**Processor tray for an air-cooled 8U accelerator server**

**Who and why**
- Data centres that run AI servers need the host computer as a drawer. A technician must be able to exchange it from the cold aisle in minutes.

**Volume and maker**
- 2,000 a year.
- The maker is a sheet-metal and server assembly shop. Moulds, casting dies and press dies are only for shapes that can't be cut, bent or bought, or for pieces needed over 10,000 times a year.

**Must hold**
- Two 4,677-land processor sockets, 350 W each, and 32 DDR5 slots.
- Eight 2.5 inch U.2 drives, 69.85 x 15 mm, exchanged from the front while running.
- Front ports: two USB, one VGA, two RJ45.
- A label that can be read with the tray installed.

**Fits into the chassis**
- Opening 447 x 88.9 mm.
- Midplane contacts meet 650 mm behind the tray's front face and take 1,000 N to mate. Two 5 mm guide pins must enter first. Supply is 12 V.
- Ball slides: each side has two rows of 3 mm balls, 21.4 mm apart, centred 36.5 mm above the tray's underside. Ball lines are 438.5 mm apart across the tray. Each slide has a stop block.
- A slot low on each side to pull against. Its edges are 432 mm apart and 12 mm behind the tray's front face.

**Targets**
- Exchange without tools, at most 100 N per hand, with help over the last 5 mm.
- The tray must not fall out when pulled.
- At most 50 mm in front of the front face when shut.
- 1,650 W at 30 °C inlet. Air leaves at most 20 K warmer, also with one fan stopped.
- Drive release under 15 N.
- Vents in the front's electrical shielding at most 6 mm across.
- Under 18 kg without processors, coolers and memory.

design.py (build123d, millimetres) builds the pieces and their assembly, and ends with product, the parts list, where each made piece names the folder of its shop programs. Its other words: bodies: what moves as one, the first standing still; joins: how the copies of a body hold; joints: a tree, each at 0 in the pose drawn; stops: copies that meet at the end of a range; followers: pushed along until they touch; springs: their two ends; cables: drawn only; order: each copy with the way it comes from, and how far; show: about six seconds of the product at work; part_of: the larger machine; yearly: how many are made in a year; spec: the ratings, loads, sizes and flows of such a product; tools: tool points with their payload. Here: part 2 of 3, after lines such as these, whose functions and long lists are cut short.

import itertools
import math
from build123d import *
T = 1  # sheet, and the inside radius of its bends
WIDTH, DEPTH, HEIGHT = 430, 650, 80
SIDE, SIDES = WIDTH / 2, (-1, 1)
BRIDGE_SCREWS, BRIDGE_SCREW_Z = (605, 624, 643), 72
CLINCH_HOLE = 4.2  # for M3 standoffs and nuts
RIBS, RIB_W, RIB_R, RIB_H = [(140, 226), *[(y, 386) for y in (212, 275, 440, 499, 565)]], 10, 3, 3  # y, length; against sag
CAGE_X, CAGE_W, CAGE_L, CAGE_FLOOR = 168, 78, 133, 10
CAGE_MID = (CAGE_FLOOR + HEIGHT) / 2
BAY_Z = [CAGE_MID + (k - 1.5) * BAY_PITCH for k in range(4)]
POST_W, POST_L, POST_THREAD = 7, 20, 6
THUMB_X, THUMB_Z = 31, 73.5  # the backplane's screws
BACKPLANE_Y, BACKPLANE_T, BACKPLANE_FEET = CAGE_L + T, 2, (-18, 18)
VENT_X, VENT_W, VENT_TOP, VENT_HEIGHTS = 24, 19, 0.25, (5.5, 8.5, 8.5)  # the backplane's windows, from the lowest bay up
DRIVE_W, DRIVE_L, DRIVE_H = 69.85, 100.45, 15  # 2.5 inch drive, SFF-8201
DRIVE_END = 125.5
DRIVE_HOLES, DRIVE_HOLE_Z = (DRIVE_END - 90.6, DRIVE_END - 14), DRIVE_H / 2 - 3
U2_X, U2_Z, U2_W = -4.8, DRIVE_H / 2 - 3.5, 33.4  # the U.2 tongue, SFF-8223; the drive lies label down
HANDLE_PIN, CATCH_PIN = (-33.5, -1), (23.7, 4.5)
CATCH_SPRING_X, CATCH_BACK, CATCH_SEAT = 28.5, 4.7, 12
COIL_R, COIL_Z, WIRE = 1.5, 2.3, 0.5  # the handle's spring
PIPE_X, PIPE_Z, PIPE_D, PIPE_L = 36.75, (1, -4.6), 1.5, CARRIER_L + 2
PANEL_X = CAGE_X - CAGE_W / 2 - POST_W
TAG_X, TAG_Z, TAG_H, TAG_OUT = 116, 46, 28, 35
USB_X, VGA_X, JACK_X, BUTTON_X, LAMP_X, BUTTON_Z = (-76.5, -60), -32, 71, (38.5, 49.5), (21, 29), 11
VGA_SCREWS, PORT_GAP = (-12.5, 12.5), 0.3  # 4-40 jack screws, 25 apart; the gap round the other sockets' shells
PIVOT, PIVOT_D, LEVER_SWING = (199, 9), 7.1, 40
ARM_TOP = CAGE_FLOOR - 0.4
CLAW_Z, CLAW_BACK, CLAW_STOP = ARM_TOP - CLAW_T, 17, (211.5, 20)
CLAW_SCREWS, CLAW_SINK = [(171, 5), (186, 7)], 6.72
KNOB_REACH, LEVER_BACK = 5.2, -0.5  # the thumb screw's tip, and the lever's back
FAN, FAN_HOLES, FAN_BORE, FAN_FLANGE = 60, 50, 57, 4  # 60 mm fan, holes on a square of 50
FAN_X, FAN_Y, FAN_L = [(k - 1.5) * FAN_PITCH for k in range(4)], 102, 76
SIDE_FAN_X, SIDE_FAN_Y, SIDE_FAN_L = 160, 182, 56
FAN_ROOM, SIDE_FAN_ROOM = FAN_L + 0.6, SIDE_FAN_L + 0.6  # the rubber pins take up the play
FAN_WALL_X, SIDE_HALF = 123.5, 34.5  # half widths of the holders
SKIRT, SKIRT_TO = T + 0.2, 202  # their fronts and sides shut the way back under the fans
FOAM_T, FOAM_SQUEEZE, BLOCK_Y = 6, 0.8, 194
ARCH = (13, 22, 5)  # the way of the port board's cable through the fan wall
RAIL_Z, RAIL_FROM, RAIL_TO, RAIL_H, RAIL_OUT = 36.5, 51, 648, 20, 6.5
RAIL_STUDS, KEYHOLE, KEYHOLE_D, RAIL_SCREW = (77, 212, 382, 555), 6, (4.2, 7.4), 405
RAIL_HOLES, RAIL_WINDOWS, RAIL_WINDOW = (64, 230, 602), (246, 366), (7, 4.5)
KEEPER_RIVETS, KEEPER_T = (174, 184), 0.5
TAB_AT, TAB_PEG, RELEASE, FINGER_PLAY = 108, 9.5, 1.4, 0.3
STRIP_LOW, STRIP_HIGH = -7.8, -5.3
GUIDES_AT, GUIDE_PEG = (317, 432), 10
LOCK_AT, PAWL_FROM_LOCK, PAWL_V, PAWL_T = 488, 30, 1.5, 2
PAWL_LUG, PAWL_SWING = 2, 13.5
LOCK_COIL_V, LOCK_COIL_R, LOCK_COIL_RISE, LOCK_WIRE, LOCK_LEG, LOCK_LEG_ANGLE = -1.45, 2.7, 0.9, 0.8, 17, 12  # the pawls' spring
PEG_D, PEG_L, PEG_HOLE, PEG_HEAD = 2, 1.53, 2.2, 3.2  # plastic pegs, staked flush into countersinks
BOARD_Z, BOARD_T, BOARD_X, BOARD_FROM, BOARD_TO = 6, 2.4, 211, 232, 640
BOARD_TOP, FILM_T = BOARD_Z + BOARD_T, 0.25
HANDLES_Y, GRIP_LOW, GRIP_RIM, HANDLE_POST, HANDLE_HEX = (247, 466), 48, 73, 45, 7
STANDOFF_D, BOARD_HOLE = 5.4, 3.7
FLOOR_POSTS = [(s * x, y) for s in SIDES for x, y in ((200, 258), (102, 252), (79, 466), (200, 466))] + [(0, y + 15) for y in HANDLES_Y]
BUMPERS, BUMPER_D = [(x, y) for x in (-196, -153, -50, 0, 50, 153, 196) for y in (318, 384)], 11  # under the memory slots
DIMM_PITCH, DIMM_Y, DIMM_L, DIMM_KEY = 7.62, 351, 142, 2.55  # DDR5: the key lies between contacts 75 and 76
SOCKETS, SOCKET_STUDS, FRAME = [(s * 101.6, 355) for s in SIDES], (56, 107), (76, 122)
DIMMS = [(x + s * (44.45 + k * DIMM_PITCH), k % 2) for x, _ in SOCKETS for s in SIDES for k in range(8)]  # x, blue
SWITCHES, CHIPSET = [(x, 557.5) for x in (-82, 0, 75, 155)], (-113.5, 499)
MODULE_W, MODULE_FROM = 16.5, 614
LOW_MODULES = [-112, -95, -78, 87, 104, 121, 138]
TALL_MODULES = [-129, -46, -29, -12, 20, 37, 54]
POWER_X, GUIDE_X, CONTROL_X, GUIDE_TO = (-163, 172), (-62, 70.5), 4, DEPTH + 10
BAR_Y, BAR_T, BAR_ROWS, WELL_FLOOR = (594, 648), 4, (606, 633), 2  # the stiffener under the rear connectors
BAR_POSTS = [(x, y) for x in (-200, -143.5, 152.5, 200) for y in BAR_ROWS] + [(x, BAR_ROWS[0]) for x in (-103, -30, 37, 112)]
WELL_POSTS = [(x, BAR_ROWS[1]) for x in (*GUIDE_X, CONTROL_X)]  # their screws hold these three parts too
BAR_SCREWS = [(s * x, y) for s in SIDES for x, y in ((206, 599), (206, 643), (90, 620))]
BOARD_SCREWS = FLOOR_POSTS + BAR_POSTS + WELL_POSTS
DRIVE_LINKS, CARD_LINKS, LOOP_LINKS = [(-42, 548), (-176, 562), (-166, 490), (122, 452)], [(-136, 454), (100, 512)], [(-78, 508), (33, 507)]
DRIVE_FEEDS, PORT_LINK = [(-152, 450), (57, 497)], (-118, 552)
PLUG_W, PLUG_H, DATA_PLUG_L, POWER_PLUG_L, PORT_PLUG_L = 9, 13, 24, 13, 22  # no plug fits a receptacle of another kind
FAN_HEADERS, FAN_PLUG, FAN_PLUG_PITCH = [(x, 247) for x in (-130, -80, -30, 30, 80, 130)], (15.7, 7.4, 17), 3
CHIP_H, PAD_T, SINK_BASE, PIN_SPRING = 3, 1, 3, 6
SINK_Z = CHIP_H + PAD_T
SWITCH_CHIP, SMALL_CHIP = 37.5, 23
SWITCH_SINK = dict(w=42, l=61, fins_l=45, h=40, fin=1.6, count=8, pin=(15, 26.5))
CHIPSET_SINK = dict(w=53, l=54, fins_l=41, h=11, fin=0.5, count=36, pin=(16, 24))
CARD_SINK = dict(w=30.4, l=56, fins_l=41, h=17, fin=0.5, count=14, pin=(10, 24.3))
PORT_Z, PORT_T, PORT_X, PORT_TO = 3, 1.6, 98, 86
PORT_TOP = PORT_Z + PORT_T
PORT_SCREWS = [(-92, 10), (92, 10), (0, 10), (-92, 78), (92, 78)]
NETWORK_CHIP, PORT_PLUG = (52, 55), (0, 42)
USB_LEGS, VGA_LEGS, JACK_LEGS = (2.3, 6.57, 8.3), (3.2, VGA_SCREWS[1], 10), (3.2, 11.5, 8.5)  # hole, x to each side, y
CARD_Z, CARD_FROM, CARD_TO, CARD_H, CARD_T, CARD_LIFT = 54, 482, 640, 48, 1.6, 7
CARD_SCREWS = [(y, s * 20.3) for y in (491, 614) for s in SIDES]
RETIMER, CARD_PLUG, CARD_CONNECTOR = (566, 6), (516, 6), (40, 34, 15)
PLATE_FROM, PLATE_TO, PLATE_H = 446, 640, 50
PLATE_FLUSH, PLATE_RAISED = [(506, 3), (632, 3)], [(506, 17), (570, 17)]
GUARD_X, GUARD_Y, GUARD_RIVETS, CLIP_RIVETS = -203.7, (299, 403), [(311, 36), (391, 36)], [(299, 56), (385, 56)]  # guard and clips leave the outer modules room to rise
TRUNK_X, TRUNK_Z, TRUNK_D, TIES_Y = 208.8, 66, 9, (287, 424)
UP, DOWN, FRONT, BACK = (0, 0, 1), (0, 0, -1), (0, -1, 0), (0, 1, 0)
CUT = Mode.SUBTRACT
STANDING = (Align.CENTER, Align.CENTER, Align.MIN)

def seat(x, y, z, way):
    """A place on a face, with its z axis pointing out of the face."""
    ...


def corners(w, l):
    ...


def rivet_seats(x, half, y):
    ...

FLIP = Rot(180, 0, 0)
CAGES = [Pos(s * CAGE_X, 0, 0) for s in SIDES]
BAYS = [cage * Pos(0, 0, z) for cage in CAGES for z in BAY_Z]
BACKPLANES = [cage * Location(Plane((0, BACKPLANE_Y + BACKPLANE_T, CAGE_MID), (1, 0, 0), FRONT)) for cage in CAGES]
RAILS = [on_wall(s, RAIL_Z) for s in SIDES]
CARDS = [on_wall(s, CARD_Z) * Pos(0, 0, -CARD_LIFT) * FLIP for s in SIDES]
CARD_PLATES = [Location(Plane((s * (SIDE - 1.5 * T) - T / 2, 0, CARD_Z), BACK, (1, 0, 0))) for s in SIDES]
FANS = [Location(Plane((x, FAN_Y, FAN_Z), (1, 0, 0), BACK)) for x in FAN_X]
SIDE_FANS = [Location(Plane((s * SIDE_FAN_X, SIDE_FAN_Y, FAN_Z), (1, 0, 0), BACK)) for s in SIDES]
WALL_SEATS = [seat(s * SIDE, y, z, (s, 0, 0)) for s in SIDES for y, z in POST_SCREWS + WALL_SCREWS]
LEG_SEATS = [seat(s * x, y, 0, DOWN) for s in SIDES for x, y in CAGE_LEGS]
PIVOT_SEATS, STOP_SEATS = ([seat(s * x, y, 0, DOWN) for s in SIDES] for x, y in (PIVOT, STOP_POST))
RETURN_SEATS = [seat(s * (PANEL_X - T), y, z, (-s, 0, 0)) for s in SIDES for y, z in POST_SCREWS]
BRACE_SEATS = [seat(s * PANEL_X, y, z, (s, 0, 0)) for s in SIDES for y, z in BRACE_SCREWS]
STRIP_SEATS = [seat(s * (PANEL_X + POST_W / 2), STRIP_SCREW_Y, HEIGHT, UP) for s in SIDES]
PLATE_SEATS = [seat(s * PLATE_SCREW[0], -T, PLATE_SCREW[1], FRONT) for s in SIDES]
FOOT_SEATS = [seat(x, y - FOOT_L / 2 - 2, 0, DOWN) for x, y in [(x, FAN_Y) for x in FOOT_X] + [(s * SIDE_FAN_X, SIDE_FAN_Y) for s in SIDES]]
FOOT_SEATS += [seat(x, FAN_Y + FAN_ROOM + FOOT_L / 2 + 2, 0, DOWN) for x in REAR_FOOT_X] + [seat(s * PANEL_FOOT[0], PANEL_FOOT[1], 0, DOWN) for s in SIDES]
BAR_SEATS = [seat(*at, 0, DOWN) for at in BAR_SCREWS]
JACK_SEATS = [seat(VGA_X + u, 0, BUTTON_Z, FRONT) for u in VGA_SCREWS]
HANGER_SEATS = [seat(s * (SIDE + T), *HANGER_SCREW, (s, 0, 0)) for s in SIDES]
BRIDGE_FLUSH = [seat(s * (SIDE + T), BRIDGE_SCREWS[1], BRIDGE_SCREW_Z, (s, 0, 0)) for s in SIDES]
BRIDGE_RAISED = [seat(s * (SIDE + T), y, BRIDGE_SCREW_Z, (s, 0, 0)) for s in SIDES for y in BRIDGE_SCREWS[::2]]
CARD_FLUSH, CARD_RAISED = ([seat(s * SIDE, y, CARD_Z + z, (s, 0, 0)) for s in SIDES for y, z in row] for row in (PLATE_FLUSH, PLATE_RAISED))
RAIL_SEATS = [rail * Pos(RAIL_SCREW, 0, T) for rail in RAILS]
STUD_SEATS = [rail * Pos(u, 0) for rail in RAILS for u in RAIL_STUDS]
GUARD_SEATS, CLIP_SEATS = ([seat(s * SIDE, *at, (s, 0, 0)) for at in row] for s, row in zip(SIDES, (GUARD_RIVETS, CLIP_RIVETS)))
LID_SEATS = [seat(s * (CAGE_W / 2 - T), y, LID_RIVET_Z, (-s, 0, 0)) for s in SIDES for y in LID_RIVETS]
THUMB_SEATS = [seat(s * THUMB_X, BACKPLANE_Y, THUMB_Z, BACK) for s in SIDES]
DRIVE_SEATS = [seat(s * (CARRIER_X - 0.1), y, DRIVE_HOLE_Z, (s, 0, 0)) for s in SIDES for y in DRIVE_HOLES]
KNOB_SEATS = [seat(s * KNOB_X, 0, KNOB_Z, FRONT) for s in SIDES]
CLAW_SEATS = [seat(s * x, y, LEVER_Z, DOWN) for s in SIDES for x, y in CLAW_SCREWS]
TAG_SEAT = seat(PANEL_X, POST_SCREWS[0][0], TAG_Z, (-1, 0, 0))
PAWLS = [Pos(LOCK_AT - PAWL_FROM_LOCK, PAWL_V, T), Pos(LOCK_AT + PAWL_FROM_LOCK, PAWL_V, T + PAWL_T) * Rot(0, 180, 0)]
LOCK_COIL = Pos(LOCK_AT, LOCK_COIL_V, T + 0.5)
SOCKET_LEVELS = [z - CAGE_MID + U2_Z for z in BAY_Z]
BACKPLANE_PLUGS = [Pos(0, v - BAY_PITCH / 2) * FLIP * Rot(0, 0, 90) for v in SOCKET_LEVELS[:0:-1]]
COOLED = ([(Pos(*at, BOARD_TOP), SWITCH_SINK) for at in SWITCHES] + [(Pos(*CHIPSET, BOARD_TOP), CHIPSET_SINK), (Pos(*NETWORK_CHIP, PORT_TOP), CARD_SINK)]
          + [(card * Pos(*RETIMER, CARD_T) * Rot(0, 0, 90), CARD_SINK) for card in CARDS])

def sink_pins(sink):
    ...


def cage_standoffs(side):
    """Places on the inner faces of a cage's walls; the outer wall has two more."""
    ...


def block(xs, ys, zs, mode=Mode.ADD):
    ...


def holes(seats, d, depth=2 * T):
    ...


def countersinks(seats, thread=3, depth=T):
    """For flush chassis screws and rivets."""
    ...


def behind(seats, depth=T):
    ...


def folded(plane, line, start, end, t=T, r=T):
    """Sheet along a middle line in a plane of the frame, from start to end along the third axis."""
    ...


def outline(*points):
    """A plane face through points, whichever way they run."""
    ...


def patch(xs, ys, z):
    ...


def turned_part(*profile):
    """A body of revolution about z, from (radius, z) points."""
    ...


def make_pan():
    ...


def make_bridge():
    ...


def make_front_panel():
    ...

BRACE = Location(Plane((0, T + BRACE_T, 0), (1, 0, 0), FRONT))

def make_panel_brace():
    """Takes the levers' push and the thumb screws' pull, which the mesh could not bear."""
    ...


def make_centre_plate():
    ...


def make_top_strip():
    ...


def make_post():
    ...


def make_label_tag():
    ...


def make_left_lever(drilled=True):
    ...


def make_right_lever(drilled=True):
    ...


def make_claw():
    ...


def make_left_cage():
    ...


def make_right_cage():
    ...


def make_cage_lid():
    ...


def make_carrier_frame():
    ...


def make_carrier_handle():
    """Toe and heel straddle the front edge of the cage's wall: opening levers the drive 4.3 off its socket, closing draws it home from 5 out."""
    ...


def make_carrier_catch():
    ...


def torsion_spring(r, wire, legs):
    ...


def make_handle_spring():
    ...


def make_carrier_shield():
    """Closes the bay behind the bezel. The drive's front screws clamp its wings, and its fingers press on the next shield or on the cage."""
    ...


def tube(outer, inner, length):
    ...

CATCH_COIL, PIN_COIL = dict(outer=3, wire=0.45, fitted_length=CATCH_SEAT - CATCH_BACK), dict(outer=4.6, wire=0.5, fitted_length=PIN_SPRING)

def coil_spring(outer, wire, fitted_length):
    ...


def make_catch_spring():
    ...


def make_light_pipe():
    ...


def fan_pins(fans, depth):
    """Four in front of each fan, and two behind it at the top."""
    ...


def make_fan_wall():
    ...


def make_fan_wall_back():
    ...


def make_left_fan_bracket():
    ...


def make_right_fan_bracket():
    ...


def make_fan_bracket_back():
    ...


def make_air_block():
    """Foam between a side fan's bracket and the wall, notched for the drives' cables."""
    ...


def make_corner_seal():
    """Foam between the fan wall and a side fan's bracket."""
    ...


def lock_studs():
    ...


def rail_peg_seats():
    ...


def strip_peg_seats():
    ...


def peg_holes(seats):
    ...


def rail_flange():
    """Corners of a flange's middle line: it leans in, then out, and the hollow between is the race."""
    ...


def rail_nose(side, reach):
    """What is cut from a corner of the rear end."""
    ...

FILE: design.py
def make_rail():
    flange = [(p.X, p.Y) for p in rail_flange()]
    with BuildPart() as rail:
        add(folded(Plane.YZ, [(-v, z) for v, z in flange[::-1]] + flange, RAIL_FROM, RAIL_TO))
        extrude([outline(*rail_nose(s, RAIL_H)) for s in SIDES], RAIL_OUT + 1, mode=CUT)
        with BuildSketch():
            with Locations(*[(u - KEYHOLE / 2, 0) for u in RAIL_STUDS]):
                SlotCenterToCenter(KEYHOLE, KEYHOLE_D[0])
            with Locations(*[(u - KEYHOLE, 0) for u in RAIL_STUDS]):
                Circle(KEYHOLE_D[1] / 2)
            with Locations(*[(u, 0) for u in RAIL_WINDOWS]):
                Rectangle(*RAIL_WINDOW)
        extrude(amount=T, mode=CUT)
        holes([Pos(u, 0) for u in (*RAIL_HOLES, RAIL_SCREW)], 3.4)
        holes([Pos(TAB_AT, 0), *lock_studs()], 3.5)
        peg_holes(rail_peg_seats())
        countersinks([Pos(u, 0) * FLIP for u in KEEPER_RIVETS])
    return rail.part


def make_keeper():
    """A leaf that drops behind a stud's head, so that the rail stays on its keyholes."""
    with BuildPart() as keeper:
        with BuildSketch():
            with Locations((RAIL_STUDS[1] - 3.6, 0)):
                RectangleRounded(40, 9.6, 1, align=(Align.MAX, Align.CENTER))
        extrude(amount=KEEPER_T)
        holes([Pos(u, 0) for u in KEEPER_RIVETS], 3.2)
    return keeper.part


def make_release_strip():
    near, finger = PAWL_FROM_LOCK - PAWL_LUG - FINGER_PLAY, -3.5
    with BuildPart() as strip:
        with BuildSketch():
            add(outline((TAB_AT - 13, STRIP_LOW), (LOCK_AT + near, STRIP_LOW), (LOCK_AT + near, finger), (LOCK_AT + near - 3, finger), (LOCK_AT + near - 3, STRIP_HIGH),
                        (LOCK_AT - near + 3, STRIP_HIGH), (LOCK_AT - near + 3, finger), (LOCK_AT - near, finger), (LOCK_AT - near, STRIP_HIGH),
                        (TAB_AT + 13, STRIP_HIGH), (TAB_AT + 13, 5), (TAB_AT - 13, 5)))
            with Locations((TAB_AT, 0)):
                SlotOverall(4 + 2 * RELEASE, 4.2, mode=CUT)
        extrude(amount=T)
        peg_holes(strip_peg_seats())
    return strip.part


def pegs(places, staked):
    with Locations(*[(*at, -T if staked else -PEG_L) for at in places]):
        if staked:
            Cylinder(PEG_HOLE / 2, T, align=STANDING)
            Cone(PEG_HEAD / 2, PEG_HOLE / 2, (PEG_HEAD - PEG_HOLE) / 2, align=STANDING)
        else:
            Cylinder(PEG_D / 2, PEG_L, align=STANDING)


def make_release_tab(staked=True):
    with BuildPart() as tab:
        with BuildSketch():
            RectangleRounded(25, 12, 1.5)
        extrude(amount=3, taper=3)
        with BuildSketch():
            SlotOverall(11, 7.6)
        extrude(amount=1.2, mode=CUT)  # over the stud's head
        with Locations((0, 0, 3)):
            Box(17, 12, 1.2, mode=CUT)  # for a finger
        pegs([(s * TAB_PEG, 0) for s in SIDES], staked)
    return tab.part


def strip_channel():
    with BuildPart() as channel:
        block((-16, 16), (STRIP_LOW - 1, STRIP_HIGH + 0.2), (0, T + 0.2))
    return channel.part


def make_strip_guide(staked=True):
    with BuildPart() as guide:
        with BuildSketch():
            with Locations((0, -1.4)):
                RectangleRounded(30, 12.6, 1.5)
        extrude(amount=2.4)
        add(strip_channel(), mode=CUT)
        pegs([(s * GUIDE_PEG, 0) for s in SIDES], staked)
    return guide.part


def make_pawl():
    nose = RAIL_H / 2 - 2 * T - PAWL_V
    with BuildPart() as pawl:
        with BuildSketch():
            add(outline((-PAWL_LUG, -6.2), (PAWL_LUG, -6.2), (PAWL_LUG, -3.5), (14, -1.5), (25, 2.5), (25, nose), (22, nose), (-1, 4.3), (-PAWL_LUG, 0)))
            Circle(4.4)
        extrude(amount=PAWL_T)
        holes([Pos()], 4.2, PAWL_T)
    return pawl.part


def pawl_spring_legs():
    """Root and tip of each leg, about the stud."""
    return [[Vector(run, -LOCK_COIL_R, z).rotate(Axis.Z, s * LOCK_LEG_ANGLE) for run in (0, s * LOCK_LEG)] for s, z in zip(SIDES, (0, LOCK_COIL_RISE))]


def make_pawl_spring():
    """Its legs press both pawls' noses against the rail's flange."""
    return torsion_spring(LOCK_COIL_R, LOCK_WIRE, pawl_spring_legs())


# Inside

def make_card_plate():
    with BuildPart() as plate:
        with BuildSketch():
            with Locations(((PLATE_FROM + PLATE_TO) / 2, 0)):
                RectangleRounded(PLATE_TO - PLATE_FROM, PLATE_H, 2)
            with Locations(*CARD_SCREWS, *PLATE_FLUSH, *PLATE_RAISED):
                Circle(CLINCH_HOLE / 2, mode=CUT)
            with Locations(*[(y, BRIDGE_SCREW_Z - CARD_Z) for y in BRIDGE_SCREWS[:2]]):
                Circle(2.5, mode=CUT)  # round the pan's collars
        extrude(amount=T)
    return plate.part


def make_cable_guard():
    wall = T * 1.5 - SIDE
    with BuildPart() as guard:
        add(folded(Plane.XZ, [(wall, 30), (wall, 44), (GUARD_X, 48), (GUARD_X, 68), (GUARD_X - 4.3, 72.5)], *GUARD_Y))
        holes(GUARD_SEATS, 3.2, 2 * T)
    return guard.part


def make_insulator():
    """Lies on the crests of the ribs."""
    rear = BAR_Y[0] - 1
    with BuildPart() as film:
        with BuildSketch():
            with Locations((0, (BOARD_FROM + rear) / 2)):
                RectangleRounded(2 * BOARD_X, rear - BOARD_FROM, 3)
            with Locations(*FLOOR_POSTS, *[(0, y) for y in HANDLES_Y]):
                Circle(5, mode=CUT)
            with Locations(*BUMPERS):
                Circle(BUMPER_D / 2 + 1, mode=CUT)
            with Locations(*SOCKETS):  # the back plates have insulators of their own
                RectangleRounded(FRAME[0] + 2, FRAME[1] + 2, 1, mode=CUT)
        extrude(amount=FILM_T)
    return film.part


def make_board_stiffener():
    """Carries the moment of the rear connectors' mating force out to the walls."""
    with BuildPart() as bar:
        block((-BOARD_X, BOARD_X), BAR_Y, (0, BAR_T))
        holes([Pos(at) for at in BAR_POSTS + WELL_POSTS], STANDOFF_D, BAR_T)
        holes([Pos(at) for at in BAR_SCREWS], 3, BAR_T)
    return bar.part

def make_port_insulator():
    """Under the leads of the front sockets."""
    with BuildPart() as film:
        with BuildSketch():
            with Locations((0, 14)):
                RectangleRounded(2 * PORT_X - 20, 21, 3)
            with Locations(PORT_SCREWS[2]):
                Circle(3, mode=CUT)
        extrude(amount=FILM_T)
    return film.part


def make_handle_grip():
    wall, floor = 2.2, BOARD_TOP + HANDLE_POST
    with BuildPart() as grip:
        with BuildSketch(Plane.XY.offset(GRIP_RIM)):
            SlotOverall(77, 22)
        extrude(amount=HEIGHT - GRIP_RIM, taper=2)
        fillet(grip.edges().group_by(Axis.Z)[-1], 2)
        with BuildSketch(Plane.XY.offset(GRIP_RIM)):
            SlotOverall(77 - 2 * wall, 22 - 2 * wall)
        extrude(amount=HEIGHT - GRIP_RIM - wall, taper=2, mode=CUT)
        with BuildSketch(Plane.XY.offset(GRIP_LOW)):
            RectangleRounded(12.5, 11.5, 3)
        with BuildSketch(Plane.XY.offset(HEIGHT - wall)):
            RectangleRounded(17, 13.5, 3)
        loft()
        with BuildSketch(Plane.XY.offset(floor)):  # keyed on its post
            RegularPolygon(HANDLE_HEX / 2 + 0.1, 6, major_radius=False)
        extrude(amount=floor - GRIP_LOW, dir=DOWN, taper=-0.5, mode=CUT)
        with Locations((0, 0, floor + 3)):
            Cone(4, 4.6, HEIGHT - floor - 3, align=STANDING, mode=CUT)
        holes([Pos(0, 0, floor)], 4.5, 3)
    return grip.part


def fin_places(sink):
    return [(k / (sink["count"] - 1) - 0.5) * (sink["w"] - sink["fin"]) for k in range(sink["count"])]


def heat_sink(sink):
    with BuildPart() as part:
        Box(sink["w"], sink["l"], SINK_BASE, align=STANDING)
        with Locations(*[(x, 0, 0) for x in fin_places(sink)]):
            Box(sink["fin"], sink["fins_l"], sink["h"], align=STANDING)
        holes(sink_pins(sink), 3.2, SINK_BASE)
    return part.part


def make_switch_sink():
    return heat_sink(SWITCH_SINK)


def make_chipset_sink():
    return heat_sink(CHIPSET_SINK)


def make_card_sink():
    return heat_sink(CARD_SINK)


def pad(size):
    with BuildPart() as part:
        with BuildSketch():
            RectangleRounded(size, size, 1)
        extrude(amount=PAD_T)
    return part.part


def make_large_thermal_pad():
    return pad(SWITCH_CHIP - 5)


def make_small_thermal_pad():
    return pad(SMALL_CHIP - 5)


def make_pin_spring():
    return coil_spring(**PIN_COIL)


# Bare boards. Their copper is supply and management only; the fast lanes are left out

def pin_holes(at, sink, angle=0):
    return [tuple((Pos(at) * Rot(0, 0, angle) * pin).position)[:2] for pin in sink_pins(sink)]


def bare_board(xs, ys, thickness, drilled):
    with BuildPart() as board:
        block(xs, ys, (0, thickness))
        for d, places in drilled.items():
            holes([Pos(at) for at in places], d, thickness)
    return board.part


STUD_HOLES = [(x + u, y + v) for x, y in SOCKETS for u, v in corners(*SOCKET_STUDS)]
MAIN_PIN_HOLES = [at for chip in SWITCHES for at in pin_holes(chip, SWITCH_SINK)] + pin_holes(CHIPSET, CHIPSET_SINK)
MAIN_HOLES = {3.2: MAIN_PIN_HOLES, BOARD_HOLE: BOARD_SCREWS, 4.3: STUD_HOLES + [(0, y) for y in HANDLES_Y]}
LEG_HOLES = [(d, (x + s * u, y)) for x, (d, u, y) in [*[(x, USB_LEGS) for x in USB_X], (VGA_X, VGA_LEGS), (JACK_X, JACK_LEGS)] for s in SIDES]
PORT_HOLES = {3.2: PORT_SCREWS + pin_holes(NETWORK_CHIP, CARD_SINK)}
CARD_HOLES = {3.2: CARD_SCREWS + pin_holes(RETIMER, CARD_SINK, 90)}
BACKPLANE_HOLES = {3.2: [(s * THUMB_X, THUMB_Z - CAGE_MID) for s in SIDES]}


def make_motherboard():
    return bare_board((-BOARD_X, BOARD_X), (BOARD_FROM, BOARD_TO), BOARD_T, MAIN_HOLES)


def make_port_board():
    with BuildPart() as board:
        add(bare_board((-PORT_X, PORT_X), (2, PORT_TO), PORT_T, PORT_HOLES))
        for d, at in LEG_HOLES:
            holes([Pos(at)], d, PORT_T)
    return board.part


def make_retimer_card():
    return bare_board((CARD_FROM, CARD_TO), (-CARD_H / 2, CARD_H / 2), CARD_T, CARD_HOLES)


def make_backplane():
    low = CAGE_FLOOR + T - CAGE_MID
    with BuildPart() as board:
        add(bare_board((-CAGE_W / 2, CAGE_W / 2), (low, HEIGHT - CAGE_MID), BACKPLANE_T, BACKPLANE_HOLES))
        for u in BACKPLANE_FEET:
            block((u - 5, u + 5), (low - T, low), (0, BACKPLANE_T))
        with BuildSketch():  # air passes between the sockets
            for z, high in zip(BAY_Z, VENT_HEIGHTS):
                with Locations(*[(s * VENT_X, z - CAGE_MID + VENT_TOP - high / 2) for s in SIDES]):
                    RectangleRounded(VENT_W, high, 2)
        extrude(amount=BACKPLANE_T, mode=CUT)
    return board.part


# Bought parts

def screw(d, length, head, height=0, sunk=0):
    """A raised head stands on z = 0, a sunk one ends there."""
    tip = [(0, -length), (d / 2 - 0.35, -length), (d / 2, 0.35 - length)]
    crown = [(d / 2, -sunk), (head / 2, 0), (0, 0)] if sunk else [(d / 2, 0), (head / 2, 0), (head / 2, 0.4 * height), (0.3 * head, height), (0, height)]
    with BuildPart() as part:
        add(turned_part(*tip, *crown))
        with Locations((0, 0, height)):
            Box(0.8 * d, 0.6, 1.6, mode=CUT)
            Box(0.6, 0.8 * d, 1.6, mode=CUT)
    return part.part


def make_grip_screw():
    with BuildPart() as part:
        add(turned_part((0, -10), (1.55, -10), (2, -9.5), (2, 0), (3.5, 0), (3.5, 4), (0, 4)))
        with BuildSketch(Plane.XY.offset(2)):
            RegularPolygon(1.5, 6, major_radius=False)
        extrude(amount=2, mode=CUT)
    return part.part


def make_thin_nut():
    with BuildPart() as nut:
        with BuildSketch():
            RegularPolygon(3.5, 6, major_radius=False)
            Circle(2, mode=CUT)
        extrude(amount=2)
    return nut.part


def make_handle_post():
    with BuildPart() as post:
        with BuildSketch():
            RegularPolygon(HANDLE_HEX / 2, 6, major_radius=False)
        extrude(amount=HANDLE_POST)
        add(turned_part((0, -6), (1.6, -6), (2, -5.6), (2, 0), (0, 0)))
        holes([Pos(0, 0, HANDLE_POST)], 4, 10)
    return post.part


def make_jack_screw():
    with BuildPart() as part:
        with BuildSketch():
            RegularPolygon(2.7, 6)
            Circle(1.4, mode=CUT)
        extrude(amount=5)
        Cylinder(1.8, 0.6, align=STANDING)
        add(turned_part((0, -5), (1.1, -5), (1.425, -4.7), (1.425, 0), (0, 0)))
    return part.part


def clinch_nut(thread, shank, body, height):
    return turned_part((thread / 2, -0.9), (shank / 2, -0.9), (shank / 2, 0), (body / 2, 0), (body / 2, height), (thread / 2, height))


def set_rivet(grip):
    return turned_part((0, 0), (2.4, 0), (1.5, -0.9), (1.5, -grip), (2.4, -grip), (2.2, -grip - 0.6), (1, -grip - 0.6), (1, -1.2), (0, -1.2))


def shoulder_stud(grip):
    return turned_part((0, -T), (1.79, -T), (1.79, 0), (2, 0), (2, grip + 0.1), (3.5, grip + 0.1), (3.5, grip + 0.9), (0, grip + 0.9))


def push_pin(board):
    head, barb = SINK_Z + SINK_BASE + PIN_SPRING, -board
    return turned_part((0, barb - 1.7), (1.2, barb - 1.7), (2, barb), (1.5, barb), (1.5, head), (3, head), (3, head + 1.5), (0, head + 1.5))


def make_ferrule():
    return turned_part((2.1, 0), (3.04, 0), (3.04, 5.5), (4.2, 5.5), (4.2, 8), (2.1, 8))


def make_captive_screw():
    with BuildPart() as part:
        add(turned_part((0, -KNOB_REACH), (1.6, -KNOB_REACH), (2, 0.4 - KNOB_REACH), (2, 8), (4.2, 8), (4.2, 15.3), (0, 15.3)))
        with Locations((0, 0, 15.3)):
            Box(5, 1, 3, mode=CUT)
            Box(1, 5, 3, mode=CUT)
    return part.part


def make_screw_cap():
    with BuildPart() as cap:
        add(turned_part((4.4, 6.5), (6, 6.5), (6, 14.2), (5.2, 15), (4.18, 15), (4.18, 8.2), (4.4, 8.2)))
        with Locations((0, 0, 6.5)), PolarLocations(6.2, 18):
            Box(1, 0.7, 9, align=STANDING, mode=CUT)
    return cap.part


def make_drive():
    with BuildPart() as drive:
        block((-DRIVE_W / 2, DRIVE_W / 2), (DRIVE_END - DRIVE_L, DRIVE_END), (-DRIVE_H / 2, DRIVE_H / 2))
        block((U2_X - 21.35, U2_X + 21.35), (DRIVE_END - 5, DRIVE_END), (U2_Z - 3, DRIVE_H / 2), CUT)
        block((U2_X - U2_W / 2, U2_X + U2_W / 2), (DRIVE_END - 5, DRIVE_END - 0.5), (U2_Z - 0.6, U2_Z + 0.6))
        holes([seat(s * DRIVE_W / 2, y, DRIVE_HOLE_Z, (s, 0, 0)) for s in SIDES for y in DRIVE_HOLES], 3, 4)
        holes([Pos(s * 30.86, y, DRIVE_H / 2) for s in SIDES for y in DRIVE_HOLES], 3, 1.2)
    return drive.part


def make_drive_socket():
    high = BACKPLANE_Y - DRIVE_END + 4.5
    with BuildPart() as socket:
        Box(41.1, 4.2, high, align=STANDING)
        with Locations((0, 0, high)):
            Box(U2_W + 0.4, 1.4, 9, mode=CUT)
        extrude(patch((-U2_W / 2 - 1.3, U2_W / 2 + 1.3), (-1.8, 1.8), high), -1.1, taper=45, mode=CUT)  # lead-in
    return socket.part


def fan_frame(depth, ribs=()):
    """Air runs toward +z."""
    with BuildPart() as frame:
        with BuildSketch(Plane.XY, Plane.XY.offset(depth - FAN_FLANGE)):
            RectangleRounded(FAN, FAN, 4)
        extrude(amount=FAN_FLANGE)
        Cylinder(FAN / 2 - 0.2, depth, align=STANDING)
        Box(28, FAN, depth, align=STANDING)
        for z in ribs:
            extrude(Pos(0, 0, z) * outline((0, 0), (0, -FAN / 2), (15, -FAN / 2), (FAN / 2, -15), (FAN / 2, 0)), 1.5, UP)
        if not ribs:  # the leads' clip
            block((14, 23), (-29.8, -28.6), (32, 36))
            block((22, 23), (-29.8, -15), (32, 36))
        Hole(FAN_BORE / 2)
        with Locations(*corners(FAN_HOLES, FAN_HOLES)):
            Hole(2.15)
        with Locations((0, 0, 24)):
            Cylinder(14, depth - 25, align=STANDING)
            for angle in (45, 135):
                Box(FAN_BORE + 1, 1.5, 12, rotation=(0, 0, angle), align=STANDING)
            Hole(1.55, 9.5)
    return frame.part


def make_fan_rotor():
    with BuildPart() as rotor:
        with Locations((0, 0, 12.5)):
            with PolarLocations(20, 5):
                Box(20, 26, 1.2, rotation=(45, 0, 0))
            Cylinder(FAN_BORE / 2 - 0.7, 21, mode=Mode.INTERSECT)
        add(turned_part((0, 2), (11, 2), (14, 5), (14, 23.7), (1.5, 23.7), (1.5, 33), (0, 33)))
    return rotor.part


def make_fan_pin():
    grip = T + FAN_FLANGE
    return turned_part((0, 1.5), (3, 1.5), (4, 0.8), (4, 0), (2.1, 0), (2.1, -grip), (2.9, -grip), (1.3, -grip - 4), (1.3, -grip - 11), (0, -grip - 11))


def make_grommet():
    """A channel on the edge of the fan wall's arch."""
    with BuildPart() as grommet:
        for start, depth, lip in ((-2 * T, 3 * T, 0), (-2 * T, T, 2), (0, T, 2)):
            with BuildSketch(Plane((0, FAN_Y + start + depth, 3 * T), (1, 0, 0), FRONT)):
                RectangleRounded(ARCH[0] + 2 * lip, ARCH[1] + 2 * lip, ARCH[2] + lip)
                RectangleRounded(ARCH[0] - 2, ARCH[1] - 2, ARCH[2] - 1, mode=CUT)
            extrude(amount=depth)
        split(bisect_by=Plane.XY.offset(SKIRT))
    return grommet.part


def make_memory_slot():
    with BuildPart() as slot:
        Box(6.4, DIMM_L, 6, align=STANDING)
        for s in SIDES:
            block((-3.2, 3.2), (s * (DIMM_L / 2 - 7), s * DIMM_L / 2), (0, 16))
            block((-0.75, 0.75), (DIMM_KEY + s * 0.7, s * 66.9), (2, 16), CUT)  # DDR5: 133.35 x 1.27, with its key
    return slot.part


def make_memory_latch():
    with BuildPart() as latch:
        with BuildSketch(Plane.YZ):
            add(outline((0, 3), (2, 3), (2, 15), (5, 18), (5, 21), (-4, 21), (-6, 19), (-6, 16), (0, 16)))
        extrude(amount=3.1, both=True)
    return latch.part


def make_socket():
    with BuildPart() as socket:
        Box(60, 82, 6, align=STANDING)
    return socket.part


def make_socket_cap():
    with BuildPart() as cap:
        block((-28, 28), (-30, 30), (6, 10))
        block((-26, 26), (-28, 28), (8.5, 10), CUT)
    return cap.part


def make_loading_frame():
    with BuildPart() as frame:
        with BuildSketch():
            RectangleRounded(*FRAME, 4)
            Rectangle(61, 83, mode=CUT)
            with Locations(*corners(*SOCKET_STUDS)):
                Circle(2.15, mode=CUT)
        extrude(amount=3)
        for s in SIDES:
            block((-33, 33), (s * 44, s * 48), (3, 15))
            block((-9, 9), (s * 45.5, s * 48), (15, 22))
    return frame.part


def make_back_plate():
    with BuildPart() as plate:
        with Locations((0, 0, -BOARD_T - 2.2)):
            Box(*FRAME, 2.2, align=STANDING)
        with Locations(*[(*at, -BOARD_T) for at in corners(*SOCKET_STUDS)]):
            Cylinder(2, 26, align=STANDING)
    return plate.part


def signal_module(high):
    with BuildPart() as module:
        block((-MODULE_W / 2, MODULE_W / 2), (MODULE_FROM, DEPTH), (0, high - 2))
        block((-MODULE_W / 2, MODULE_W / 2), (DEPTH - 16, DEPTH), (0, high))
        with Locations((0, MODULE_FROM, high / 2)), GridLocations(2, 0, 7, 1):
            Box(0.5, 1.2, high, mode=CUT)  # seams of the wafers
        block((-2, 2), (DEPTH - 6, DEPTH), (high - 1.5, high), CUT)
    return module.part


def make_power_connector():
    with BuildPart() as part:
        block((-13, 13), (608, DEPTH), (0, 25))
        with Locations((0, 630, 25), (0, DEPTH, 12)), GridLocations(6, 0, 4, 1):
            Box(2, 30, 3, mode=CUT)
    return part.part


def screwed_block(end, high):
    """The body of a rear part that a screw of the board holds down, at the bottom of a well."""
    with BuildPart() as part:
        block((-5, 5), (MODULE_FROM, end), (0, high))
        with Locations((0, BAR_ROWS[1], high)):
            CounterBoreHole(1.7, 3.1, high - WELL_FLOOR)
    return part.part


def make_guide_socket():
    with BuildPart() as guide:
        add(screwed_block(GUIDE_TO, 14))
        with Locations(seat(0, GUIDE_TO, 8, BACK)):
            CounterSinkHole(2.6, 4.5, 34, 60)
    return guide.part


def make_control_connector():
    with BuildPart() as part:
        add(screwed_block(DEPTH, 18))
        block((-3.5, 3.5), (DEPTH - 10, DEPTH), (3, 15), CUT)
    return part.part


def make_card_connector():
    """Its funnel leads its contacts, and draws in its mate, a cable header that floats in the chassis."""
    long, wide, high = CARD_CONNECTOR
    with BuildPart() as part:
        Box(long, wide, high, align=STANDING)
        block((long / 2, long / 2 + 8), (wide / 2 - 10, wide / 2), (high - 10, high))
        with Locations(seat(long / 2 + 8, wide / 2 - 5, high - 5, (1, 0, 0))):
            CounterSinkHole(1.6, 4, 20, 60)
    return part.part


def plug(length):
    with BuildPart() as part:
        Box(PLUG_W, length, 8, align=STANDING)
        Box(PLUG_W - 2, length - 3, PLUG_H, align=STANDING)
    return part.part


def make_pull_tab():
    with BuildPart() as tab:
        with BuildSketch(Plane.YZ.offset(3.5)):
            add(outline((-1.5, 8), (1.5, 8), (1.5, 15), (5, 16), (5, 28), (-5, 28), (-5, 16), (-1.5, 15)))
        extrude(amount=0.4)
    return tab.part


def shell_legs(hole, x, y):
    with Locations(*[(s * x, y, -PORT_T - 1) for s in SIDES]):
        Box(0.5, hole - 0.5, PORT_T + 1, align=STANDING)


def make_usb_socket():
    with BuildPart() as socket:
        block((-7.2, 7.2), (-0.5, 15), (0, 7))
        shell_legs(*USB_LEGS)
        block((-4, 4), (0, 3), (7, 7 + PORT_GAP))  # spring finger on the panel
        block((-6.25, 6.25), (-0.5, 9), (1, 6.1), CUT)  # USB type A: 12.5 x 5.1
    return socket.part


def make_usb_tongue():
    return Pos(0, 4.75, 4.7) * Box(11, 8.5, 1.8)


def vga_outline(grow):
    with BuildSketch(Plane.XZ) as shape:
        Trapezoid(16.4 + 2 * grow, 7.4 + 2 * grow, 80, rotation=180)
        fillet(shape.vertices(), 2 + grow)
    return Pos(0, 0, BUTTON_Z - PORT_TOP) * shape.sketch


def make_vga_socket():
    z = BUTTON_Z - PORT_TOP
    with BuildPart() as socket:
        block((-15.5, 15.5), (T, 14), (0, 12.5))
        shell_legs(*VGA_LEGS)
        extrude(Pos(0, T) * vga_outline(0.5), 7, FRONT)
        extrude(vga_outline(0), 7, FRONT, mode=CUT)
        holes([seat(u, T, z, FRONT) for u in VGA_SCREWS], 2.85, 6)
    return socket.part


def make_vga_insert():
    with BuildPart() as insert:
        extrude(vga_outline(0), 6, FRONT)
        for row in (-1, 0, 1):
            with Locations(seat(1.15 * (row == 0) - 0.3, -6, BUTTON_Z - PORT_TOP + 2 * row, FRONT) * Rot(0, 0, 90)), GridLocations(2.3, 0, 5, 1):
                Hole(0.55, 2)
    return insert.part


def make_network_jack():
    with BuildPart() as jack:
        block((-14.8, 14.8), (-0.5, 21), (0, 12))
        shell_legs(*JACK_LEGS)
        for x in (-7, 7):  # RJ45: 11.9 x 6.8, latch slots 6.3 and 4.06, catch 2.4 deep
            block((x - 4, x + 4), (0, 3), (12, 12 + PORT_GAP))  # spring finger on the panel
            block((x - 5.95, x + 5.95), (-0.5, 10.7), (1.2, 8), CUT)
            block((x - 3.15, x + 3.15), (-0.5, 10.7), (8, 9.5), CUT)
            block((x - 2.03, x + 2.03), (-0.5, 10.7), (8, 11.2), CUT)
            block((x - 3.15, x + 3.15), (1.9, 10.7), (8, 11.2), CUT)
    return jack.part


def front_switch(d, out):
    """A right-angle button or lamp."""
    with BuildPart() as part:
        block((-3, 3), (2, 8), (0, 10))
        with Locations(seat(0, 2, BUTTON_Z - PORT_TOP, FRONT)):
            Cylinder(d / 2, 2 + out, align=STANDING)
    return part.part


def make_cable_clip():
    wall, z = SIDE - T, CLIP_RIVETS[0][1]
    with BuildPart() as clip:
        with BuildSketch(Plane.XZ):
            with Locations((wall - 5.4, TRUNK_Z)):
                Circle(5.4)
                Circle(4.4, mode=CUT)
            add(outline((wall, z - 5), (wall - T, z - 5), (wall - T, TRUNK_Z), (wall, TRUNK_Z)))
        extrude(amount=5, both=True)
        holes([seat(SIDE, 0, z, (1, 0, 0))], 3.2)
    return clip.part


def make_cable_tie():
    wall = SIDE - T - TRUNK_X
    with BuildPart() as tie:
        add(tube(TRUNK_D + 1.2, TRUNK_D, 2.5))
        block((-wall, -TRUNK_D / 2 - 0.1), (-3, 3), (-1.75, 4.25))
        add(seat(-wall, 0, 1.25, (-1, 0, 0)) * turned_part((0, 0), (2, 0), (2, T), (2.5, T), (1.2, T + 2), (0, T + 2)))  # barb in the wall
    return tie.part


def box(w, l, h):
    return Box(w, l, h, align=STANDING)


def placed(part, places):
    return [at * part for at in places]


def within(frames, places):
    return [frame * at for frame in frames for at in places]


def on_board(points, z=BOARD_TOP):
    return [Pos(*at, z) for at in points]


PORT = Pos(0, 0, PORT_TOP)
MAIN_PLUGS, FEED_PLUGS = on_board(DRIVE_LINKS + CARD_LINKS + LOOP_LINKS), on_board(DRIVE_FEEDS)
PORT_PLUGS = [Pos(*PORT_LINK, BOARD_TOP), PORT * Pos(PORT_PLUG)]
CARD_PLUGS = within(CARDS, [Pos(*CARD_PLUG, CARD_T) * Rot(0, 0, 90)])
CAGE_PLUGS, CAGE_FEEDS = within(BACKPLANES, BACKPLANE_PLUGS[:2]), within(BACKPLANES, BACKPLANE_PLUGS[2:])
AIR_BLOCKS = [Location(Plane((0, BLOCK_Y + FOAM_T * (s > 0), 0), (s, 0, 0), (0, -s, 0))) for s in SIDES]
CORNER_SEALS = [Location(Plane((s * (FAN_WALL_X + T), SIDE_FAN_Y - T - 5, (HEIGHT + T) / 2), BACK, (s, 0, 0))) for s in SIDES]

SINK_PINS = [at * pin for at, sink in COOLED for pin in sink_pins(sink)]
CLAWS = [Pos(0, 0, ARM_TOP) * Rot(0, 180, 0), Pos(0, 0, CLAW_Z)]
HOLDER_RIVETS = rivet_seats(0, FAN_WALL_X, FAN_Y + FAN_ROOM) + [at for s in SIDES for at in rivet_seats(s * SIDE_FAN_X, SIDE_HALF, SIDE_FAN_Y + SIDE_FAN_ROOM)]
CARD_SEATS = within(CARDS, on_board(CARD_SCREWS, CARD_T))

if __name__ == "__main__":
    flush, short, pan_head, button = screw(3, 5, 4.8, sunk=0.9), screw(3, 4, 5.6, 2.4), screw(3, 6, 5.6, 2.4), screw(3, 5, 5.7, 1.65)
    nut, rivet, stud, slot, rotor = clinch_nut(3, CLINCH_HOLE, 6.3, 1.5), set_rivet(2 * T), shoulder_stud(T), make_memory_slot(), make_fan_rotor()
    assembly = Compound(children=[
        Location() * make_pan(),  # Pan-1
        Location() * make_bridge(),  # Bridge-1
        *placed(flush, BRIDGE_FLUSH),  # Bridge screw
        *placed(button, BRIDGE_RAISED),  # Bridge button screw
        Location() * make_front_panel(),  # Front panel-1
        *placed(flush, RETURN_SEATS),  # Panel screw
        Pos(0, T + 0.4, T) * box(2 * PORT_X, 2, 1.8),  # Panel gasket-1
        BRACE * make_panel_brace(),  # Panel brace-1
        *placed(flush, BRACE_SEATS),  # Brace screw
        Location() * make_centre_plate(),  # Centre plate-1
        *placed(flush, PLATE_SEATS),  # Plate screw
        Location() * make_top_strip(),  # Top strip-1
        *placed(flush, STRIP_SEATS),  # Strip screw
        Location(Plane((TAG_X + 0.1, 0, TAG_Z), BACK, (1, 0, 0))) * make_label_tag(),  # Label tag-1
        TAG_SEAT * tube(CLINCH_HOLE, 3, PANEL_X - TAG_X),  # Tag standoff-1
        TAG_SEAT * Pos(0, 0, PANEL_X - TAG_X) * short,  # Tag screw-1
        *placed(make_post(), within(CAGES, [Pos(s * (CAGE_W + POST_W) / 2, 0) for s in SIDES])),  # Post
        Location() * make_left_lever(),  # Left lever-1
        Location() * make_right_lever(),  # Right lever-1
        *placed(make_claw(), CLAWS),  # Claw
        *placed(screw(3, 8, CLAW_SINK, sunk=1.86), CLAW_SEATS),  # Claw screw
        *placed(make_ferrule(), KNOB_SEATS),  # Ferrule
        *placed(make_captive_screw(), KNOB_SEATS),  # Thumb screw
        *placed(make_screw_cap(), KNOB_SEATS),  # Thumb screw cap
        *placed(tube(PIVOT_D, 4, CAGE_FLOOR), behind(PIVOT_SEATS, CAGE_FLOOR + T)),  # Pivot
        *placed(screw(4, 8, 5.8, sunk=0.9), PIVOT_SEATS),  # Pivot screw
        *placed(tube(PIVOT_D, 4, CAGE_FLOOR), behind(STOP_SEATS, CAGE_FLOOR + T)),  # Stop leg
        *placed(screw(4, 8, 5.8, sunk=0.9), STOP_SEATS),  # Stop screw
        CAGES[0] * make_left_cage(),  # Left cage-1
        CAGES[1] * make_right_cage(),  # Right cage-1
        *placed(make_cage_lid(), CAGES),  # Cage lid
        *placed(rivet, within(CAGES, LID_SEATS)),  # Lid rivet
        *placed(tube(CLINCH_HOLE, 3, POST_W + T), [cage * at for s, cage in zip(SIDES, CAGES) for at in cage_standoffs(s)]),  # Cage standoff
        *placed(tube(CLINCH_HOLE, 3, CAGE_FLOOR), behind(LEG_SEATS, CAGE_FLOOR + T)),  # Cage leg
        *placed(flush, WALL_SEATS),  # Cage screw
        *placed(flush, LEG_SEATS),  # Leg screw
        *placed(make_backplane(), BACKPLANES),  # Backplane
        *placed(make_drive_socket(), within(BACKPLANES, [Pos(U2_X, v, BACKPLANE_T) for v in SOCKET_LEVELS])),  # Drive socket
        *placed(turned_part((0, -5), (1.5, -5), (1.5, 0), (3.5, 0), (3.5, 6), (2.52, 6), (2.52, 9), (0, 9)), within(CAGES, behind(THUMB_SEATS, -BACKPLANE_T))),  # Backplane screw
        *placed(turned_part((0, 9), (2.5, 9), (2.5, 6), (4.2, 6), (4.2, 9), (3.4, 10), (0, 10)), within(CAGES, behind(THUMB_SEATS, -BACKPLANE_T))),  # Backplane screw cap
        *placed(make_carrier_frame(), BAYS),  # Carrier frame
        *placed(make_carrier_handle(), BAYS),  # Carrier handle
        *placed(make_carrier_catch(), BAYS),  # Carrier catch
        *placed(Cylinder(1.02, 15), within(BAYS, [Pos(HANDLE_PIN), Pos(CATCH_PIN)])),  # Hinge pin
        *placed(make_handle_spring(), within(BAYS, [Pos(*HANDLE_PIN, COIL_Z)])),  # Handle spring
        *placed(make_catch_spring(), within(BAYS, [seat(CATCH_SPRING_X, CATCH_BACK, 0, BACK)])),  # Catch spring
        *placed(make_light_pipe(), within(BAYS, [seat(PIPE_X, -2, z, BACK) for z in PIPE_Z])),  # Light pipe
        *placed(make_carrier_shield(), BAYS),  # Carrier shield
        *placed(make_drive(), BAYS),  # Drive
        *placed(screw(3, 6, 4.8, sunk=0.9), within(BAYS, DRIVE_SEATS)),  # Drive screw
        Location() * make_fan_wall(),  # Fan wall-1
        Location() * make_grommet(),  # Grommet strip-1
        Location() * make_fan_wall_back(),  # Fan wall back-1
        Location() * make_left_fan_bracket(),  # Left fan bracket-1
        Location() * make_right_fan_bracket(),  # Right fan bracket-1
        *placed(make_fan_bracket_back(), [Pos(s * SIDE_FAN_X, 0) for s in SIDES]),  # Fan bracket back
        *placed(rivet, HOLDER_RIVETS),  # Holder rivet
        *placed(make_air_block(), AIR_BLOCKS),  # Air block
        *placed(make_corner_seal(), CORNER_SEALS),  # Corner seal
        *placed(nut, [at * FLIP for at in behind(FOOT_SEATS, 2 * T)]),  # Foot nut
        *placed(flush, FOOT_SEATS),  # Foot screw
        *placed(flush, HANGER_SEATS),  # Hanger screw
        *placed(fan_frame(FAN_L), FANS),  # Main fan
        *placed(rotor, FANS),  # Main fan rotor
        *placed(fan_frame(SIDE_FAN_L, range(11, 48, 8)), SIDE_FANS),  # Side fan
        *placed(rotor, SIDE_FANS),  # Side fan rotor
        *placed(make_fan_pin(), fan_pins(FANS, FAN_ROOM) + fan_pins(SIDE_FANS, SIDE_FAN_ROOM)),  # Fan pin
        *placed(make_rail(), RAILS),  # Rail
        *placed(stud, STUD_SEATS),  # Wall stud
        *placed(screw(3, 4, 5.7, 1.65), RAIL_SEATS),  # Rail screw
        *placed(make_keeper(), within(RAILS, [Pos(0, 0, T)])),  # Keeper
        *placed(set_rivet(T + KEEPER_T), within(RAILS, [Pos(u, 0) * FLIP for u in KEEPER_RIVETS])),  # Keeper rivet
        *placed(make_release_strip(), within(RAILS, [Pos(0, 0, T)])),  # Release strip
        *placed(stud, within(RAILS, [Pos(TAB_AT, 0, T)])),  # Strip stud
        *placed(make_release_tab(), within(RAILS, [Pos(TAB_AT, 0, 2 * T)])),  # Release tab
        *placed(make_strip_guide(), within(RAILS, [Pos(u, 0, T) for u in GUIDES_AT])),  # Strip guide
        *placed(make_pawl(), within(RAILS, PAWLS)),  # Pawl
        *placed(shoulder_stud(PAWL_T), within(RAILS, behind(lock_studs(), -T))),  # Pawl stud
        *placed(make_pawl_spring(), within(RAILS, [LOCK_COIL])),  # Pawl spring
        Pos(0, 0, T + RIB_H) * make_insulator(),  # Insulator-1
        *placed(Cylinder(BUMPER_D / 2, BOARD_Z - T, align=STANDING), on_board(BUMPERS, T)),  # Board bumper
        Pos(0, 0, T) * make_board_stiffener(),  # Board stiffener-1
        *placed(flush, BAR_SEATS),  # Stiffener screw
        *placed(tube(STANDOFF_D, 3, BOARD_Z - T), on_board(BAR_POSTS + WELL_POSTS, T)),  # Stiffener standoff
        Pos(0, 0, BOARD_Z) * make_motherboard(),  # Motherboard-1
        *placed(tube(STANDOFF_D, 3, BOARD_Z), on_board(FLOOR_POSTS, 0)),  # Board standoff
        *placed(pan_head, on_board(FLOOR_POSTS + BAR_POSTS)),  # Board screw
        *placed(screw(3, 8, 5.6, 2.4), on_board(WELL_POSTS, BOARD_TOP + WELL_FLOOR)),  # Guide screw
        *placed(tube(9, 4.3, 0.8), [Pos(0, y, BOARD_Z - 0.8) for y in HANDLES_Y]),  # Handle washer
        *placed(make_thin_nut(), [Pos(0, y, BOARD_Z - 2.8) for y in HANDLES_Y]),  # Handle nut
        *placed(make_handle_post(), [Pos(0, y, BOARD_TOP) for y in HANDLES_Y]),  # Handle post
        *placed(make_handle_grip(), [Pos(0, y) for y in HANDLES_Y]),  # Handle grip
        *placed(make_grip_screw(), [Pos(0, y, BOARD_TOP + HANDLE_POST + 3) for y in HANDLES_Y]),  # Grip screw
        *placed(slot, on_board([(x, DIMM_Y) for x, blue in DIMMS if blue])),  # Blue memory slot
        *placed(slot, on_board([(x, DIMM_Y) for x, blue in DIMMS if not blue])),  # Black memory slot
        *placed(make_memory_latch(), within(on_board([(x, DIMM_Y) for x, _ in DIMMS]), [Rot(0, 0, a) * Pos(0, DIMM_L / 2) for a in (0, 180)])),  # Memory latch
        *placed(make_socket(), on_board(SOCKETS)),  # Processor socket
        *placed(make_socket_cap(), on_board(SOCKETS)),  # Socket cap
        *placed(make_loading_frame(), on_board(SOCKETS)),  # Loading frame
        *placed(Rot(90, 0, 0) * Cylinder(1.2, 86), within(on_board(SOCKETS), [Pos(s * 35.5, 0, 4.2) for s in SIDES])),  # Loading wire
        *placed(make_back_plate(), on_board(SOCKETS)),  # Back plate
        *placed(make_thin_nut(), on_board(STUD_HOLES, BOARD_TOP + 3)),  # Frame nut
        *placed(signal_module(22), on_board([(x, 0) for x in LOW_MODULES])),  # Low signal connector
        *placed(signal_module(29), on_board([(x, 0) for x in TALL_MODULES])),  # Tall signal connector
        *placed(make_power_connector(), on_board([(x, 0) for x in POWER_X])),  # Power connector
        *placed(make_guide_socket(), on_board([(x, 0) for x in GUIDE_X])),  # Guide socket
        Pos(CONTROL_X, 0, BOARD_TOP) * make_control_connector(),  # Control connector-1
        *placed(plug(DATA_PLUG_L), MAIN_PLUGS + CARD_PLUGS),  # Cable plug
        *placed(plug(DATA_PLUG_L), CAGE_PLUGS),  # Side plug
        *placed(plug(POWER_PLUG_L), FEED_PLUGS + CAGE_FEEDS),  # Power plug
        *placed(plug(PORT_PLUG_L), PORT_PLUGS),  # Port plug
        *placed(make_pull_tab(), MAIN_PLUGS),  # Pull tab
        *placed(box(*FAN_PLUG), on_board(FAN_HEADERS)),  # Fan plug
        *placed(box(SWITCH_CHIP, SWITCH_CHIP, CHIP_H), [at for at, _ in COOLED[:4]]),  # Switch chip
        COOLED[4][0] * box(SMALL_CHIP, SMALL_CHIP, CHIP_H),  # Chipset-1
        COOLED[5][0] * box(SMALL_CHIP, SMALL_CHIP, CHIP_H),  # Network chip-1
        *placed(box(SMALL_CHIP, SMALL_CHIP, CHIP_H), [at for at, _ in COOLED[6:]]),  # Retimer chip
        *placed(make_large_thermal_pad(), [at * Pos(0, 0, CHIP_H) for at, _ in COOLED[:4]]),  # Large thermal pad
        *placed(make_small_thermal_pad(), [at * Pos(0, 0, CHIP_H) for at, _ in COOLED[4:]]),  # Small thermal pad
        *placed(make_switch_sink(), [at * Pos(0, 0, SINK_Z) for at, _ in COOLED[:4]]),  # Switch sink
        COOLED[4][0] * Pos(0, 0, SINK_Z) * make_chipset_sink(),  # Chipset sink-1
        *placed(make_card_sink(), [at * Pos(0, 0, SINK_Z) for at, _ in COOLED[5:]]),  # Card sink
        *placed(push_pin(BOARD_T), SINK_PINS[:10]),  # Long push pin
        *placed(push_pin(CARD_T), SINK_PINS[10:]),  # Short push pin
        *placed(make_pin_spring(), behind(SINK_PINS, -SINK_Z - SINK_BASE)),  # Pin spring
        Pos(0, 0, T) * make_port_insulator(),  # Port insulator-1
        Pos(0, 0, PORT_Z) * make_port_board(),  # Port board-1
        *placed(tube(CLINCH_HOLE, 3, PORT_Z), on_board(PORT_SCREWS, 0)),  # Port standoff
        *placed(short, on_board(PORT_SCREWS, PORT_TOP)),  # Port screw
        *placed(make_usb_socket(), [PORT * Pos(x, 0) for x in USB_X]),  # USB socket
        *placed(make_usb_tongue(), [PORT * Pos(x, 0) for x in USB_X]),  # USB tongue
        PORT * Pos(VGA_X, 0) * make_vga_socket(),  # VGA socket-1
        PORT * Pos(VGA_X, 0) * make_vga_insert(),  # VGA insert-1

        *placed(make_jack_screw(), JACK_SEATS),  # Jack screw
        PORT * Pos(JACK_X, 0) * make_network_jack(),  # Network jack-1
        *placed(front_switch(4.4, 1.5), [PORT * Pos(x, 0) for x in BUTTON_X]),  # Button
        *placed(front_switch(3, 0), [PORT * Pos(x, 0) for x in LAMP_X]),  # Status lamp
        *placed(make_card_plate(), CARD_PLATES),  # Card plate
        *placed(nut, [at * FLIP for at in behind(CARD_FLUSH + CARD_RAISED, 2 * T)]),  # Card plate nut
        *placed(flush, CARD_FLUSH),  # Card plate screw
        *placed(button, CARD_RAISED),  # Card plate button screw
        *placed(tube(CLINCH_HOLE, 3, CARD_LIFT - T), behind(CARD_SEATS, CARD_T + CARD_LIFT - T)),  # Card standoff
        *placed(make_retimer_card(), CARDS),  # Retimer card
        *placed(pan_head, CARD_SEATS),  # Card screw
        *placed(make_card_connector(), within(CARDS, [Pos(DEPTH - CARD_CONNECTOR[0] / 2, 0, CARD_T)])),  # Card connector
        Location() * make_cable_guard(),  # Cable guard-1
        *placed(make_cable_clip(), [Pos(0, y) for y, _ in CLIP_RIVETS]),  # Cable clip
        *placed(rivet, GUARD_SEATS + CLIP_SEATS),  # Wall rivet
